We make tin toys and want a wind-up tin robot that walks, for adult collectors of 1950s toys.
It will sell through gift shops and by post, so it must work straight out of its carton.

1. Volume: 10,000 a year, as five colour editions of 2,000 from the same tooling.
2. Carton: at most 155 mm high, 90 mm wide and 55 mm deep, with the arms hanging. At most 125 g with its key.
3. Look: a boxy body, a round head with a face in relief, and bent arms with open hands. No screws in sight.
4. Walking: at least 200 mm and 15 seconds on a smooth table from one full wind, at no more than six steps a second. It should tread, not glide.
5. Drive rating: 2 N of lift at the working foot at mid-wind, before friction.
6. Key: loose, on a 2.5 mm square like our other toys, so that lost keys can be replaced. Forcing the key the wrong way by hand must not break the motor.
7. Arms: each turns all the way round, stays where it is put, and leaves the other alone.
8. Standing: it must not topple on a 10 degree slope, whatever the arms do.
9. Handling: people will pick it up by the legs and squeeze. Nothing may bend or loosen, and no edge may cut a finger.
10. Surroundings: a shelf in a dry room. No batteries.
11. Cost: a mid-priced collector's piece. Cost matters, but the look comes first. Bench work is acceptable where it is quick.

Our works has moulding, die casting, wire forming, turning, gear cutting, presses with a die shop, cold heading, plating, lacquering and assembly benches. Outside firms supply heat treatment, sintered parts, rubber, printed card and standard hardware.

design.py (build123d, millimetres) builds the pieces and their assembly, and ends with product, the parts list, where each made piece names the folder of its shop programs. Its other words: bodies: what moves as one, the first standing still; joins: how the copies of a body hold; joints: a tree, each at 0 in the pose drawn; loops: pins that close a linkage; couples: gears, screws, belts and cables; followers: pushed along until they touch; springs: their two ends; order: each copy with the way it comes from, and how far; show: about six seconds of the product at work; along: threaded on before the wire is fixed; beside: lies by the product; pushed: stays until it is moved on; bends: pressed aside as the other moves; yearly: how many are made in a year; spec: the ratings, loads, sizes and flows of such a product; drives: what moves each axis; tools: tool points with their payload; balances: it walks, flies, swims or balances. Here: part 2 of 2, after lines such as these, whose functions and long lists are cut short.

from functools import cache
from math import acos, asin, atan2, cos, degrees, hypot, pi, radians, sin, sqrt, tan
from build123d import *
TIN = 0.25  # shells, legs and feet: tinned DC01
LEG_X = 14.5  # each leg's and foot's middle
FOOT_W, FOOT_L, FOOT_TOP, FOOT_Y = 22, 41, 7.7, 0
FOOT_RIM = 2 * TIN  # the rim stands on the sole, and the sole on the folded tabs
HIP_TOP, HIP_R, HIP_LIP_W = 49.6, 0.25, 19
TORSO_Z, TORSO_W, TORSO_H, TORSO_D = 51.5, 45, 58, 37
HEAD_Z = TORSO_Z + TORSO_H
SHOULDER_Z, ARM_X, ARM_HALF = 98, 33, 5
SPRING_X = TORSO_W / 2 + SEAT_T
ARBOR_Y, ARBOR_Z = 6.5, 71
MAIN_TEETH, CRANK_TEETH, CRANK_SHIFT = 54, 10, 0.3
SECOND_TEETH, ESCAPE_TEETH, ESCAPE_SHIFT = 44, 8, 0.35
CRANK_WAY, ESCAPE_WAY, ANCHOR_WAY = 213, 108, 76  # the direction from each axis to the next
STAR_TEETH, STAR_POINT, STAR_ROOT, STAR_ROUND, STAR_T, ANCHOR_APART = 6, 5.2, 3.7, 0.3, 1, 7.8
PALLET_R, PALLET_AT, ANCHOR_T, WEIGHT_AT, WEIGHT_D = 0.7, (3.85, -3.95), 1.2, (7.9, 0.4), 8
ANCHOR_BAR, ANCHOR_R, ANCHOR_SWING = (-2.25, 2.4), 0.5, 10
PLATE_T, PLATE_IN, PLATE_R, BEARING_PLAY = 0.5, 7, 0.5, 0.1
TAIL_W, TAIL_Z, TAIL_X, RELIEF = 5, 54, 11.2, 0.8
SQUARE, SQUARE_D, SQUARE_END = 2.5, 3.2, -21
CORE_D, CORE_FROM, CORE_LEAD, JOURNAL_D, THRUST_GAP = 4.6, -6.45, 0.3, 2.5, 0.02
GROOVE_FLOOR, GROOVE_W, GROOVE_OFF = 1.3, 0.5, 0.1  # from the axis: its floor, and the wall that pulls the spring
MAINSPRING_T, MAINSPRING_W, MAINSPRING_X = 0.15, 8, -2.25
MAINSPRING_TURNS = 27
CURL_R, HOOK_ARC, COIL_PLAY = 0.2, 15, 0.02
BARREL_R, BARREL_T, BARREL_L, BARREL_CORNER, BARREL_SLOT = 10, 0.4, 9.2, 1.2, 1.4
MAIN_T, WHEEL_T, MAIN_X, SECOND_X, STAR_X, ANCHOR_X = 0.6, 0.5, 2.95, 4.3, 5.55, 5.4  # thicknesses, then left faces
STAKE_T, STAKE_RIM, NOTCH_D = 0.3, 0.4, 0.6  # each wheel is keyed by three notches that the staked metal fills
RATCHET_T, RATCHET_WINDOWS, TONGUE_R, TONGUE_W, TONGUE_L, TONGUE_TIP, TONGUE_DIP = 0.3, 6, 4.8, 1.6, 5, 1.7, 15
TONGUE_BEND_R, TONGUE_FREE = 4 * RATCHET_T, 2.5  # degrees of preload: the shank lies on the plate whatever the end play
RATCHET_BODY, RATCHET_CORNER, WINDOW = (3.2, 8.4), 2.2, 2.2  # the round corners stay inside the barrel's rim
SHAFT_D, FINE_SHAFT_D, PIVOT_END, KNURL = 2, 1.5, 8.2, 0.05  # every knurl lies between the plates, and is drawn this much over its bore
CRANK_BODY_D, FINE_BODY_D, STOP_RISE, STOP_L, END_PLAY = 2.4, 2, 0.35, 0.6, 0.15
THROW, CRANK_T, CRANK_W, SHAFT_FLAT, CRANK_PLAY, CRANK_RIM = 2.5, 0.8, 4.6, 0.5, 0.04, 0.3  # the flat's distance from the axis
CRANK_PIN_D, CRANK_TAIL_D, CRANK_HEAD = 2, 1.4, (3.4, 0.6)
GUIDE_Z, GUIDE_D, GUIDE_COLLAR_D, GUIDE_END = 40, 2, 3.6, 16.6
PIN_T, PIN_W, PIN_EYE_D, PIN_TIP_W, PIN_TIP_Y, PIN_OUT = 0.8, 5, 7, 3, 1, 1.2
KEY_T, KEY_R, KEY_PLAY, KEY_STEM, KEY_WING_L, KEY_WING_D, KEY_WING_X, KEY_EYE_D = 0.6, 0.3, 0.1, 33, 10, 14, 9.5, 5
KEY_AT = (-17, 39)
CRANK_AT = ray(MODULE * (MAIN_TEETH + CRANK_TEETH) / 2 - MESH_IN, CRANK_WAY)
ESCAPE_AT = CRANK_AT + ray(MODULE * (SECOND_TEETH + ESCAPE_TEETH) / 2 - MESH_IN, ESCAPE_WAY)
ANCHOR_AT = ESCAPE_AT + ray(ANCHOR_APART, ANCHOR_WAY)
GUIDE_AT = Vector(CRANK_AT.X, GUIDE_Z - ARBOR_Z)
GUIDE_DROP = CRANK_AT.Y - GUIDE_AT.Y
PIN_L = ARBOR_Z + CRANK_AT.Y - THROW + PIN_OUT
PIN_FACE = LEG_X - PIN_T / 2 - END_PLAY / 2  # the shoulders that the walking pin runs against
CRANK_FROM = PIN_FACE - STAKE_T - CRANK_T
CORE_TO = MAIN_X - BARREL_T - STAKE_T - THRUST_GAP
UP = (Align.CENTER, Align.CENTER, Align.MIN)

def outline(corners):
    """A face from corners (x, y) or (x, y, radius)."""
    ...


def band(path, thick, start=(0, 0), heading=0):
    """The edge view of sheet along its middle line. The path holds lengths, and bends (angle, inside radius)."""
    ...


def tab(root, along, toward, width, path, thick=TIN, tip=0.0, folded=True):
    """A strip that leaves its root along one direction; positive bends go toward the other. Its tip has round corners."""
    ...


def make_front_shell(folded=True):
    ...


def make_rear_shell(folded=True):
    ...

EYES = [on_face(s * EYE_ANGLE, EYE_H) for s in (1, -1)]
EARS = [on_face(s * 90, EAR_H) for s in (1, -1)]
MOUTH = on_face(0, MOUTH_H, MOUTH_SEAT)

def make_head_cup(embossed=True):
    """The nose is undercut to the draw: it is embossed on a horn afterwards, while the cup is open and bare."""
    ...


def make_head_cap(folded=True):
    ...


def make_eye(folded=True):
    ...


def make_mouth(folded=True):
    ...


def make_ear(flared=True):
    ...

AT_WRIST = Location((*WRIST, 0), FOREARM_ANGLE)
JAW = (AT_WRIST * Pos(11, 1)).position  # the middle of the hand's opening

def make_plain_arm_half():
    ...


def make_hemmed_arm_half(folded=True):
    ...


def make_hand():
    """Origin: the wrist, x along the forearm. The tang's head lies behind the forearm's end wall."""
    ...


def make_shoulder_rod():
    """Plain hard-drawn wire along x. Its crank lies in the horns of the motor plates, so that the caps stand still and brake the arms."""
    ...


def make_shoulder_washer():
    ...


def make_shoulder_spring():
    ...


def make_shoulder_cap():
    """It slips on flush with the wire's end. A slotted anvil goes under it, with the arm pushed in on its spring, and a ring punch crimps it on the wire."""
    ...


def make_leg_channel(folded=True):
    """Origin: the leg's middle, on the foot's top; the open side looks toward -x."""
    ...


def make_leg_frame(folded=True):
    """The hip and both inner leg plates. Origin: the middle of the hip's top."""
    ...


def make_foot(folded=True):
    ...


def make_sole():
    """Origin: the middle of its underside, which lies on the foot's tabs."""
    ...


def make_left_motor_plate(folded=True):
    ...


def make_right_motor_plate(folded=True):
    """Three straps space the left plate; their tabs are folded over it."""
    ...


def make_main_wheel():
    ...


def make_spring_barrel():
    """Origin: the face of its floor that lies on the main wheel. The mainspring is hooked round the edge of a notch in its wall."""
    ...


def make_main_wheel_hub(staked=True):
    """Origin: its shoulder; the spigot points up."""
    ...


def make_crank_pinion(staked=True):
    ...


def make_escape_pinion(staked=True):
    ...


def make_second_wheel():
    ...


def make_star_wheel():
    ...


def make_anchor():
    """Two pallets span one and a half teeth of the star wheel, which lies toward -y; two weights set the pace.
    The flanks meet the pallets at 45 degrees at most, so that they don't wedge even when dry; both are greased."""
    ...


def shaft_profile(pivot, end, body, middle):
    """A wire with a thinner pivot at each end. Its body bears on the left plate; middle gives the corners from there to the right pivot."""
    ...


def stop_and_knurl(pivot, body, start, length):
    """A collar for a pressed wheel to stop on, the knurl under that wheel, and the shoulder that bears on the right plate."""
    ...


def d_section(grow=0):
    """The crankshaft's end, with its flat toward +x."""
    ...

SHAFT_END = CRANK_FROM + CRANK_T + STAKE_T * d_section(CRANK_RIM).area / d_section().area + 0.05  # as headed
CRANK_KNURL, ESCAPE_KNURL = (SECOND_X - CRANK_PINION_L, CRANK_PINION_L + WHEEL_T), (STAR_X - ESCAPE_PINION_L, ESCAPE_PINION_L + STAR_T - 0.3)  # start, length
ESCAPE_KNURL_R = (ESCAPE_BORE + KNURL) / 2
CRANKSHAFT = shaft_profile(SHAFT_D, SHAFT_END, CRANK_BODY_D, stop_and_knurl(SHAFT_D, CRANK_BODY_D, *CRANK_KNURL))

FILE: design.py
ESCAPE_SHAFT = shaft_profile(FINE_SHAFT_D, PIVOT_END, FINE_BODY_D, [(FINE_BODY_D / 2, ESCAPE_KNURL[0]), (ESCAPE_KNURL_R, ESCAPE_KNURL[0]),
                                                                    (ESCAPE_KNURL_R, sum(ESCAPE_KNURL)), (FINE_SHAFT_D / 2, STAR_X + STAR_T)])
ANCHOR_PIVOT = shaft_profile(FINE_SHAFT_D, PIVOT_END, FINE_BODY_D, stop_and_knurl(FINE_SHAFT_D, FINE_BODY_D, ANCHOR_X, ANCHOR_T))
CRANK_ENDS = [Plane((0, 0, s * CRANK_FROM), (-s, 0, 0), (0, 0, s)) for s in (-1, 1)]


def make_crankshaft(staked=True):
    """The flats at its ends face opposite ways, and set the cranks half a turn apart. Each crank is staked against its flat's shoulder."""
    with BuildPart() as shaft:
        revolve(Plane.XZ * outline(CRANKSHAFT), Axis.Z)
        for end in CRANK_ENDS:
            with Locations(end), Locations((SHAFT_FLAT, 0)):
                Box(SHAFT_D, SHAFT_D, SHAFT_END, align=(Align.MIN, Align.CENTER, Align.MIN), mode=Mode.SUBTRACT)
            if staked:
                with Locations(end.offset(CRANK_T)):
                    Cylinder(SHAFT_D, SHAFT_END, align=UP, mode=Mode.SUBTRACT)
                extrude(end.offset(CRANK_T) * d_section(CRANK_RIM), STAKE_T, dir=end.z_dir)
    return shaft.part


def make_escape_shaft():
    """Knurled under the pinion, whose staked end bears on the right plate."""
    with BuildPart() as shaft:
        revolve(Plane.XZ * outline(ESCAPE_SHAFT), Axis.Z)
    return shaft.part


def make_anchor_pivot():
    with BuildPart() as pivot:
        revolve(Plane.XZ * outline(ANCHOR_PIVOT), Axis.Z)
    return pivot.part


COIL_FROM, COIL_TO = (CORE_D + MAINSPRING_T) / 2 + COIL_PLAY, BARREL_R - BARREL_T - MAINSPRING_T / 2 - COIL_PLAY
COIL_TIP, COIL_STEP = (GROOVE_FLOOR + 0.1, -CURL_R - MAINSPRING_T / 2), (COIL_TO - COIL_FROM) / (2 * MAINSPRING_TURNS)
MAINSPRING = [COIL_FROM + COIL_TIP[1] - COIL_TIP[0], (90, CURL_R), *[(180, COIL_FROM + k * COIL_STEP - MAINSPRING_T / 2) for k in range(2 * MAINSPRING_TURNS)],
              (-180, BARREL_T / 2 + COIL_PLAY), (-HOOK_ARC, BARREL_R + COIL_PLAY)]
ARBOR = [(0, SQUARE_END), (SQUARE_D / 2 - 0.5, SQUARE_END), (SQUARE_D / 2, SQUARE_END + 0.5), (SQUARE_D / 2, CORE_FROM), (CORE_D / 2, CORE_FROM),
         (CORE_D / 2, CORE_TO - 2 * CORE_LEAD), (CORE_D / 2 - CORE_LEAD, CORE_TO), (JOURNAL_D / 2, CORE_TO), (JOURNAL_D / 2, PIVOT_END - 0.3), (JOURNAL_D / 2 - 0.3, PIVOT_END), (0, PIVOT_END)]


def make_arbor(grooved=True):
    """The groove along its core takes the mainspring's inner end; a cone leads the core into the spring's eye."""
    with BuildPart() as arbor:
        revolve(Plane.XZ * outline(ARBOR), Axis.Z)
        with BuildSketch(Plane.XY.offset(SQUARE_END)):
            Circle(CORE_D / 2)
            Rectangle(SQUARE, SQUARE, mode=Mode.SUBTRACT)
        extrude(amount=CORE_FROM - SQUARE_END, mode=Mode.SUBTRACT)
        if grooved:
            with Locations((GROOVE_FLOOR, -GROOVE_OFF, CORE_FROM)):
                Box(CORE_D, GROOVE_W, CORE_TO - CORE_FROM, align=(Align.MIN, Align.MAX, Align.MIN), mode=Mode.SUBTRACT)
    return arbor.part


def make_ratchet():
    """Two sprung tongues lie on the left plate. They trail while the key winds, and their tips drop into its windows.
    They also stop a key that is turned the wrong way."""
    (body, back), near, far, root = RATCHET_BODY, TONGUE_R - TONGUE_W / 2, TONGUE_R + TONGUE_W / 2, -WINDOW / 2 - TONGUE_L
    slope = degrees(asin((PLATE_IN + CORE_FROM - RATCHET_T - THRUST_GAP) / TONGUE_L))
    half = [(body, 2, 2), (body, root - 0.4, 0.35), (near, root - 0.4, 0.35), (near, root, 0), (far, root, 0), (far, -back, RATCHET_CORNER), (-0.5, -back, 2)]
    with BuildPart() as ratchet:
        with BuildSketch():
            add(outline(half + [(-x, -y, r) for x, y, r in half]))
            RectangleRounded(SQUARE + 0.1, SQUARE + 0.1, 0.3, mode=Mode.SUBTRACT)
        extrude(amount=RATCHET_T)
        with PolarLocations(0, 2):
            add(tab((TONGUE_R, root, RATCHET_T / 2), (0, 1, 0), (0, 0, -1), TONGUE_W,
                    (0.05, (slope, TONGUE_BEND_R), TONGUE_L - 0.05, (TONGUE_DIP - slope, TONGUE_BEND_R), TONGUE_TIP), RATCHET_T, tip=0.3))
    return ratchet.part


def make_mainspring():
    """Its inner end is bent into the arbor's groove, and its first turn grips the core; its outer end is hooked round the barrel's wall."""
    with BuildPart() as spring:
        extrude(band(MAINSPRING, MAINSPRING_T, COIL_TIP)[0], MAINSPRING_W / 2, both=True)
    return spring.part


def make_crank():
    """Origin: its inner face, on the shaft. The flat of its hole looks toward the pin, whichever face is put outward."""
    with BuildPart() as crank:
        with BuildSketch():
            SlotCenterPoint((THROW / 2, 0), (THROW, 0), CRANK_W)
            add(d_section(CRANK_PLAY / 2), mode=Mode.SUBTRACT)
            with Locations((THROW, 0)):
                Circle((CRANK_TAIL_D + CRANK_PLAY) / 2, mode=Mode.SUBTRACT)
        extrude(amount=CRANK_T)
    return crank.part


def crank_pin_profile(riveted=True):
    """A shoulder rivet. Origin: the crank's outer face. The walking pin runs between its head and the shaft's staked end."""
    r, tail, (head_d, head_t), neck = CRANK_PIN_D / 2, CRANK_TAIL_D / 2, CRANK_HEAD, STAKE_T + PIN_T + END_PLAY
    length = CRANK_T + STAKE_T * (r / tail) ** 2
    foot = [(0, -CRANK_T - STAKE_T), (r, -CRANK_T - STAKE_T), (r, -CRANK_T), (tail, -CRANK_T)] if riveted else [(0, -length), (tail, -length)]
    return [*foot, (tail, 0), (r, 0), (r, neck), (head_d / 2, neck), (head_d / 2, neck + head_t - 0.2), (head_d / 2 - 0.2, neck + head_t), (0, neck + head_t)]


def make_crank_pin(riveted=True):
    with BuildPart() as pin:
        revolve(Plane.XZ * outline(crank_pin_profile(riveted)), Axis.Z)
    return pin.part


def guide_profile(riveted=True):
    """Origin: where the collar seats on the motor plate's tail."""
    r, head, collar, end = GUIDE_D / 2, GUIDE_D / 2 + STAKE_RIM, PIN_FACE - TAIL_X - PLATE_T, GUIDE_END - TAIL_X - PLATE_T
    tail = PLATE_T + STAKE_T * (head / r) ** 2
    foot = [(0, -PLATE_T - STAKE_T), (head, -PLATE_T - STAKE_T), (head, -PLATE_T), (r, -PLATE_T)] if riveted else [(0, -tail), (r, -tail)]
    return [*foot, (r, 0), (GUIDE_COLLAR_D / 2, 0), (GUIDE_COLLAR_D / 2, collar), (r, collar), (r, end - 0.3), (r - 0.3, end), (0, end)]


def make_guide_stud(riveted=True):
    with BuildPart() as stud:
        revolve(Plane.XZ * outline(guide_profile(riveted)), Axis.Z)
    return stud.part


def make_walking_pin():
    """Origin: its eye on the crank. Below the guide it leans forward, so that its tip treads under the robot's weight."""
    w, tip, lead, knee, ankle = PIN_W / 2, PIN_TIP_W / 2, PIN_TIP_Y - ARBOR_Y - CRANK_AT.X, -GUIDE_DROP - 3 * THROW, 14 - PIN_L
    with BuildPart() as pin:
        with BuildSketch():
            add(outline([(-w, 0), (-w, knee, 5), (lead - tip, ankle, 5), (lead - tip, -PIN_L, tip - 0.1), (lead + tip, -PIN_L, tip - 0.1), (lead + tip, ankle, 5), (w, knee, 5), (w, 0)]))
            Circle(PIN_EYE_D / 2)
            Circle((CRANK_PIN_D + BEARING_PLAY) / 2, mode=Mode.SUBTRACT)
            with Locations((0, -GUIDE_DROP)):
                SlotCenterToCenter(2 * THROW + 0.6, GUIDE_D + 1.5 * BEARING_PLAY, rotation=90, mode=Mode.SUBTRACT)
        extrude(amount=PIN_T / 2, both=True)
    return pin.part


def make_key():
    """One strip: its edges close into a square socket along the stem, and open into two wings at the grip."""
    bore, gap = SQUARE + KEY_PLAY, 1
    flat, side, top = bore - 2 * KEY_R, (bore + KEY_T) / 2, bore + KEY_T - KEY_R
    grip = KEY_STEM + gap + KEY_WING_L / 2
    with BuildPart() as key:
        extrude(Plane.YZ * band((flat, (90, KEY_R), flat, (90, KEY_R), flat), KEY_T, (-side, top), -90)[0], KEY_STEM + gap + KEY_WING_L)
        for s in (-1, 1):
            with Locations((KEY_STEM + gap / 2, s * side, top)):
                Box(gap, 2 * KEY_T, KEY_T, mode=Mode.SUBTRACT)
            add(tab((KEY_STEM / 2, s * side, top - 0.1), (0, 0, 1), (0, -s, 0), KEY_STEM, (0.1, (90, KEY_R), flat / 2 - 0.05), KEY_T))
            add(tab((grip, s * side, top - 0.1), (0, 0, 1), (0, s, 0), KEY_WING_L, (0.1, (90, KEY_R), KEY_WING_X / 2), KEY_T))
            with BuildSketch(Plane.XY.offset(bore + KEY_T)), Locations((grip, s * (KEY_WING_X + 1))):
                Circle(KEY_WING_D / 2)
                Circle(KEY_EYE_D / 2, mode=Mode.SUBTRACT)
            extrude(amount=KEY_T)
    return key.part


def meshed(driver_turn, way, driver, follower):
    """How a pinion stands when its wheel, which has it in that direction, stands at driver_turn."""
    return way + 180 + 180 / follower + (way - driver_turn) * driver / follower


CRANK_TURN = meshed(0, CRANK_WAY, MAIN_TEETH, CRANK_TEETH)
ESCAPE_TURN = meshed(CRANK_TURN, ESCAPE_WAY, SECOND_TEETH, ESCAPE_TEETH) + 360 / ESCAPE_TEETH
ANCHOR_TURN = ANCHOR_WAY - 90
SIDES = {"left": -1, "right": 1}


def on_axis(at, x=0):
    """A place in the motor, as the robot sees it."""
    return [x, ARBOR_Y + at[0], ARBOR_Z + at[1]]


def crank_pin(s):
    return CRANK_AT + Vector(-s * THROW, 0)


if __name__ == "__main__":
    ACROSS = Plane.YZ.location
    torso, head, motor = Pos(0, 0, TORSO_Z), Pos(0, 0, HEAD_Z), Pos(0, ARBOR_Y, ARBOR_Z) * ACROSS
    arms = [Pos(s * ARM_X, 0, SHOULDER_Z) * ACROSS for s in (-1, 1)]
    cranks = [motor * Pos(CRANK_AT) * end.location for end in CRANK_ENDS]
    on_crankshaft, on_escape = motor * Location(CRANK_AT, CRANK_TURN), motor * Location(ESCAPE_AT, ESCAPE_TURN)
    on_anchor = motor * Location(ANCHOR_AT, ANCHOR_TURN)
    plain, hemmed, hand, eye, ear = make_plain_arm_half(), make_hemmed_arm_half(), make_hand(), make_eye(), make_ear()
    foot, sole, channel, cap, spring = make_foot(), make_sole(), make_leg_channel(), make_shoulder_cap(), make_shoulder_spring()
    crank, rivet, stud, pin, spring_seat = make_crank(), make_crank_pin(), make_guide_stud(), make_walking_pin(), make_shoulder_washer()
    assembly = Compound(children=[
        torso * make_front_shell(),  # Front shell-1
        torso * make_rear_shell(),  # Rear shell-1
        head * make_head_cup(),  # Head cup-1
        head * make_head_cap(),  # Head cap-1
        *[head * place.location * eye for place in EYES],  # Eye
        *[head * place.location * ear for place in EARS],  # Ear
        head * MOUTH.location * make_mouth(),  # Mouth-1
        *[place * plain for place in arms],  # Plain arm half
        *[place * hemmed for place in arms],  # Hemmed arm half
        *[place * AT_WRIST * hand for place in arms],  # Hand
        Pos(0, 0, SHOULDER_Z) * make_shoulder_rod(),  # Shoulder rod-1
        *[Pos(s * TORSO_W / 2, 0, SHOULDER_Z) * Rot(0, s * 90, 0) * spring_seat for s in (-1, 1)],  # Shoulder washer
        *[Pos(s * SPRING_X, 0, SHOULDER_Z) * Rot(0, s * 90, 0) * spring for s in (-1, 1)],  # Shoulder spring
        *[Pos(s * (ARM_X + ARM_HALF), 0, SHOULDER_Z) * Rot(0, s * 90, 0) * cap for s in (-1, 1)],  # Shoulder cap
        Pos(0, 0, HIP_TOP) * make_leg_frame(),  # Leg frame-1
        *[Pos(s * LEG_X, 0, FOOT_TOP) * Rot(0, 0, 90 - s * 90) * channel for s in (-1, 1)],  # Leg channel
        *[Pos(s * LEG_X, FOOT_Y, FOOT_RIM) * foot for s in (-1, 1)],  # Foot
        *[Pos(s * LEG_X, FOOT_Y, TIN) * sole for s in (-1, 1)],  # Sole
        motor * make_left_motor_plate(),  # Left motor plate-1
        motor * make_right_motor_plate(),  # Right motor plate-1
        motor * make_arbor(),  # Winding arbor-1
        motor * Pos(0, 0, CORE_FROM - RATCHET_T) * make_ratchet(),  # Ratchet-1
        motor * Pos(0, 0, MAINSPRING_X) * make_mainspring(),  # Mainspring-1
        motor * Pos(0, 0, MAIN_X) * make_spring_barrel(),  # Spring barrel-1
        motor * Pos(0, 0, MAIN_X) * make_main_wheel(),  # Main wheel-1
        motor * Pos(0, 0, MAIN_X + MAIN_T) * Rot(180, 0, 0) * make_main_wheel_hub(),  # Main wheel hub-1
        motor * Pos(CRANK_AT) * make_crankshaft(),  # Crankshaft-1
        on_crankshaft * Pos(0, 0, SECOND_X) * make_crank_pinion(),  # Crank pinion-1
        on_crankshaft * Pos(0, 0, SECOND_X) * make_second_wheel(),  # Second wheel-1
        on_escape * make_escape_shaft(),  # Escape shaft-1
        on_escape * Pos(0, 0, STAR_X) * make_escape_pinion(),  # Escape pinion-1
        on_escape * Pos(0, 0, STAR_X) * make_star_wheel(),  # Star wheel-1
        on_anchor * make_anchor_pivot(),  # Anchor pivot-1
        on_anchor * Pos(0, 0, ANCHOR_X) * make_anchor(),  # Anchor-1
        *[place * crank for place in cranks],  # Crank
        *[place * Pos(THROW, 0, CRANK_T) * rivet for place in cranks],  # Crank pin
        *[motor * Pos(GUIDE_AT) * Rot(90 - s * 90, 0, 0) * Pos(0, 0, TAIL_X + PLATE_T) * stud for s in (-1, 1)],  # Guide stud
        *[motor * Pos(0, 0, s * LEG_X) * Location(crank_pin(s), degrees(atan2(s * THROW, GUIDE_DROP))) * pin for s in (-1, 1)],  # Walking pin
        Pos(*KEY_AT, SQUARE + KEY_PLAY + 2 * KEY_T) * Rot(180, 0, 0) * make_key(),  # Key-1
    ])

GREY, BLACK, NAVY = "#85828b paint", "#101415 paint", "#14233f paint"
DC01, C10C, C260, SPRING_STEEL = "steel DC01", "cold-heading steel C10C", "brass C260", "spring steel"
PLATES = ("Left motor plate-1", "Right motor plate-1")
X, LEFT, UPWARD, DOWNWARD = [1, 0, 0], [-1, 0, 0], [0, 0, 1], [0, 0, -1]


def made(name, material, finish, **more):
    return name, {"folder": name.lower().replace(" ", "_"), "material": material, "finish": finish, **more}


def put(copy, way, travel):
    return {"put": [copy], "from": list(way), "travel": travel}


def hinge(name, moves, at, on="frame", **more):
    return {"name": name, "type": "hinge", "on": on, "moves": moves, "at": at, "axis": X, **more}


product = {
    "name": "Wind-up tin toy robot",
    "yearly": 10000,

    # Tinplate is DC01 under 1 micron of tin, stove-lacquered in the flat in one colour; the leg pieces get both once they are bent
    "pieces": dict([
        made("Front shell", DC01, GREY, set=True), made("Rear shell", DC01, GREY, set=True),
        made("Head cup", DC01, GREY), made("Head cap", DC01, GREY, set=True),
        made("Eye", DC01, "#161c28 paint", set=True), made("Mouth", DC01, BLACK, set=True), made("Ear", C260, "brass", set=True),
        made("Plain arm half", DC01, BLACK), made("Hemmed arm half", DC01, BLACK, set=True), made("Hand", DC01, "zinc steel"),
        made("Shoulder rod", SPRING_STEEL, "steel"), made("Shoulder spring", SPRING_STEEL, "steel"), made("Shoulder cap", C260, "brass"),
        ("Shoulder washer", {"bought": "plain washer 1.7 x 4 x 0.3", "material": "steel", "finish": "zinc steel", "grams": 0.02}),
        made("Leg frame", DC01, NAVY, set=True), made("Leg channel", DC01, NAVY, set=True), made("Foot", DC01, BLACK, set=True), made("Sole", DC01, "zinc steel"),
        made("Left motor plate", DC01, "zinc steel", set=True), made("Right motor plate", DC01, "zinc steel", set=True),
        made("Winding arbor", C10C, "steel"), made("Ratchet", SPRING_STEEL, "blackened steel", flexible=True),
        made("Mainspring", SPRING_STEEL, "blackened steel", flexible=True),
        made("Spring barrel", DC01, "steel"), made("Main wheel", DC01, "steel"), made("Main wheel hub", C260, "brass", set=True),
        made("Crankshaft", C10C, "steel", set=True), made("Crank pinion", C260, "brass", set=True), made("Second wheel", DC01, "steel"),
        made("Escape shaft", C10C, "steel"), made("Escape pinion", C260, "brass", set=True), made("Star wheel", DC01, "steel"),
        made("Anchor pivot", C10C, "steel"), made("Anchor", DC01, "steel"),
        made("Crank", DC01, "steel"), made("Crank pin", C260, "brass", set=True),
        made("Guide stud", C260, "brass", set=True), made("Walking pin", DC01, "zinc steel"), made("Key", DC01, "nickel steel")]),
    "bodies": {
        "frame": ["Leg frame-1"],
        **{f"{side} arm": [f"Plain arm half-{k}", f"Hemmed arm half-{k}", f"Hand-{k}"] for k, side in enumerate(SIDES, 1)},
        "arbor": ["Winding arbor-1", "Ratchet-1"],
        "main wheel": ["Main wheel-1", "Main wheel hub-1", "Spring barrel-1", "Mainspring-1"],  # only the spring's outer end turns with the wheel
        "crankshaft": ["Crankshaft-1", "Crank pinion-1", "Second wheel-1", "Crank-1", "Crank-2", "Crank pin-1", "Crank pin-2"],
        "escape wheel": ["Escape shaft-1", "Escape pinion-1", "Star wheel-1"],
        "anchor": ["Anchor pivot-1", "Anchor-1"],
        **{f"{side} pin": [f"Walking pin-{k}"] for k, side in enumerate(SIDES, 1)}},
    "joins": [
        ["Rear shell-1", "Front shell-1", "stake"], ["Head cap-1", "Head cup-1", "stake"], ["Mouth-1", "Head cup-1", "stake"],
        *[[shell, other, "stake"] for shell in ("Front shell-1", "Rear shell-1") for other in ("Head cup-1", *PLATES)],
        ["Right motor plate-1", "Left motor plate-1", "stake"],
        ["Main wheel hub-1", "Main wheel-1", "stake"], ["Main wheel hub-1", "Spring barrel-1", "stake"],
        ["Crank pinion-1", "Second wheel-1", "stake"], ["Escape pinion-1", "Star wheel-1", "stake"],
        ["Crankshaft-1", "Crank pinion-1", "press"], ["Escape shaft-1", "Escape pinion-1", "press"], ["Anchor pivot-1", "Anchor-1", "press"],
        *[join for k, plate in enumerate(PLATES, 1) for join in (
            [f"Eye-{k}", "Head cup-1", "stake"], [f"Ear-{k}", "Head cup-1", "stake"], [f"Hemmed arm half-{k}", f"Plain arm half-{k}", "stake"],
            ["Shoulder rod-1", f"Shoulder cap-{k}", "crimp"], [plate, "Leg frame-1", "stake"], [f"Guide stud-{k}", plate, "stake"],
            [f"Leg channel-{k}", "Leg frame-1", "stake"], [f"Leg channel-{k}", plate, "stake"], [f"Leg channel-{k}", f"Foot-{k}", "stake"],
            ["Leg frame-1", f"Foot-{k}", "stake"], ["Crankshaft-1", f"Crank-{k}", "stake"], [f"Crank pin-{k}", f"Crank-{k}", "stake"])]],
    "joints": [
        hinge("left shoulder", "left arm", [-ARM_X, 0, SHOULDER_Z], holds_by=["Shoulder spring-1", "Plain arm half-1"]),
        hinge("right shoulder", "right arm", [ARM_X, 0, SHOULDER_Z], holds_by=["Shoulder spring-2", "Hemmed arm half-2"]),
        # The key turns one way only, anticlockwise, and 9.7 turns ahead of the main wheel at most; the spring stops it, lying tight on the core
        hinge("winding", "arbor", on_axis((0, 0)), holds_by=["Ratchet-1", "Left motor plate-1"]),
        hinge("main wheel", "main wheel", on_axis((0, 0), MAIN_X), lifted=True),
        hinge("crank", "crankshaft", on_axis(tuple(CRANK_AT))),
        hinge("escape", "escape wheel", on_axis(tuple(ESCAPE_AT))),
        hinge("anchor", "anchor", on_axis(tuple(ANCHOR_AT)), range=[-ANCHOR_SWING, ANCHOR_SWING]),
        *[hinge(f"{side} step", f"{side} pin", on_axis(tuple(crank_pin(s)), s * LEG_X), on="crankshaft") for side, s in SIDES.items()]],
    "loops": [{"between": [f"{side} pin", "frame"], "type": "slot", "at": on_axis(tuple(GUIDE_AT), s * LEG_X), "axis": X,
               "along": [0, s * THROW, -GUIDE_DROP]} for side, s in SIDES.items()],
    "couples": [{"follows": "crank", "drive": "main wheel", "ratio": -MAIN_TEETH / CRANK_TEETH, "between": ["Crank pinion-1", "Main wheel-1"]},
                {"follows": "escape", "drive": "crank", "ratio": -SECOND_TEETH / ESCAPE_TEETH, "between": ["Escape pinion-1", "Second wheel-1"]}],
    "followers": [{"joint": "anchor", "between": ["Anchor-1", "Star wheel-1"], "pushed": True}],
    "bends": [["Ratchet-1", "Left motor plate-1"]],
    "springs": [{"copy": "Mainspring-1", "from": ["arbor", on_axis(COIL_TIP, MAINSPRING_X)], "to": ["main wheel", on_axis((COIL_TO, 0), MAINSPRING_X)]},
                *[{"copy": f"Shoulder spring-{k}", "from": ["frame", [s * SPRING_X, 0, SHOULDER_Z]], "to": [f"{side} arm", [s * (ARM_X - ARM_HALF), 0, SHOULDER_Z]]}
                  for k, (side, s) in enumerate(SIDES.items(), 1)]],
    # The motor is the mainspring, whose inner end is on the arbor, which the ratchet holds to the left plate
    "drives": [{"joint": "main wheel", "by": ["Left motor plate-1", "Mainspring-1"], "rated": 0.027, "peak": 0.039, "speed": 170}],
    "tools": [{"on": f"Hand-{k}", "at": [s * ARM_X, JAW.X, SHOULDER_Z + JAW.Y], "payload_kg": 0} for k, s in enumerate((-1, 1), 1)],  # the hands carry nothing
    "balances": True,  # it walks: each pin in turn lifts its foot off the table
    "beside": ["Key-1"],
    "order": [
        # A winder's sleeve pushes the mainspring into the barrel, which then keeps it; the arbor goes into its eye.
        {"group": "main wheel", "steps": [{"put": ["Main wheel hub-1"]}, put("Main wheel-1", LEFT, 8), put("Spring barrel-1", LEFT, 8),
                                          put("Mainspring-1", LEFT, 10), put("Winding arbor-1", LEFT, 20), put("Ratchet-1", LEFT, 20)]},
        {"group": "crankshaft", "steps": [{"put": ["Crank pinion-1"]}, put("Second wheel-1", X, 5), put("Crankshaft-1", LEFT, 15)]},
        {"group": "escape wheel", "steps": [{"put": ["Escape pinion-1"]}, put("Star wheel-1", X, 5), put("Escape shaft-1", LEFT, 10)]},
        {"group": "anchor", "steps": [{"put": ["Anchor pivot-1"]}, put("Anchor-1", X, 5)]},
        {"group": "left plate", "steps": [{"put": ["Left motor plate-1"]}, put("Guide stud-1", LEFT, 5)]},
        {"group": "motor", "steps": [
            {"put": ["Right motor plate-1"]}, put("Guide stud-2", X, 5), put("@anchor", LEFT, 20), put("@escape wheel", LEFT, 20), put("@crankshaft", LEFT, 25),
            put("@main wheel", LEFT, 25), put("@left plate", LEFT, 20),
            *[step for k, s in enumerate((-1, 1), 1) for step in (put(f"Crank-{k}", (s, 0, 0), 8), put(f"Walking pin-{k}", (s, 0, 0), 10), put(f"Crank pin-{k}", (s, 0, 0), 8))]]},
        {"group": "head", "steps": [
            {"put": ["Head cup-1"]}, *[put(f"Ear-{k}", place.z_dir, 8) for k, place in enumerate(EARS, 1)],
            *[put(f"Eye-{k}", place.z_dir, 8) for k, place in enumerate(EYES, 1)], put("Mouth-1", MOUTH.z_dir, 8)]},
        *[{"group": f"{side} arm", "steps": [{"put": [f"Hemmed arm half-{k}"]}, put(f"Hand-{k}", X, 10), put(f"Plain arm half-{k}", X, 10)]} for k, side in enumerate(SIDES, 1)],
        {"put": ["Leg frame-1"]}, put("@motor", UPWARD, 55),
        *[step for k, s in enumerate((-1, 1), 1) for step in (put(f"Leg channel-{k}", (s, 0, 0), 15), put(f"Foot-{k}", DOWNWARD, 15), put(f"Sole-{k}", DOWNWARD, 8))],
        put("Rear shell-1", (0, -1, 0), 30), put("Shoulder rod-1", (0, 1, 0), 25), put("Front shell-1", (0, 1, 0), 25),
        put("@head", UPWARD, 10), put("Head cap-1", UPWARD, 10),  # the neck's tabs are folded through the open cup, before the cap closes it
        *[step for k, (side, s) in enumerate(SIDES.items(), 1) for step in (
            put(f"Shoulder washer-{k}", (s, 0, 0), 20), put(f"Shoulder spring-{k}", (s, 0, 0), 20), put(f"@{side} arm", (s, 0, 0), 20), put(f"Shoulder cap-{k}", (s, 0, 0), 6))],
        put("Key-1", UPWARD, 10)],
    "show": [{"move": {"left shoulder": 100}, "seconds": 0.8}, {"move": {"winding": -720}, "seconds": 1.2},
             {"move": {"left shoulder": 45, "right shoulder": 45}, "seconds": 0.6}, {"move": {"main wheel": -440}, "seconds": 3, "steady": True}],
    "spec": {"size": [81, None, 140], "grams": 106,
             "work": [{"drive": "main wheel", "by": "spring", "out": "crank", "travel": 360 * MAIN_TEETH / CRANK_TEETH, "newtons": 2, "rated": 27}]},
}
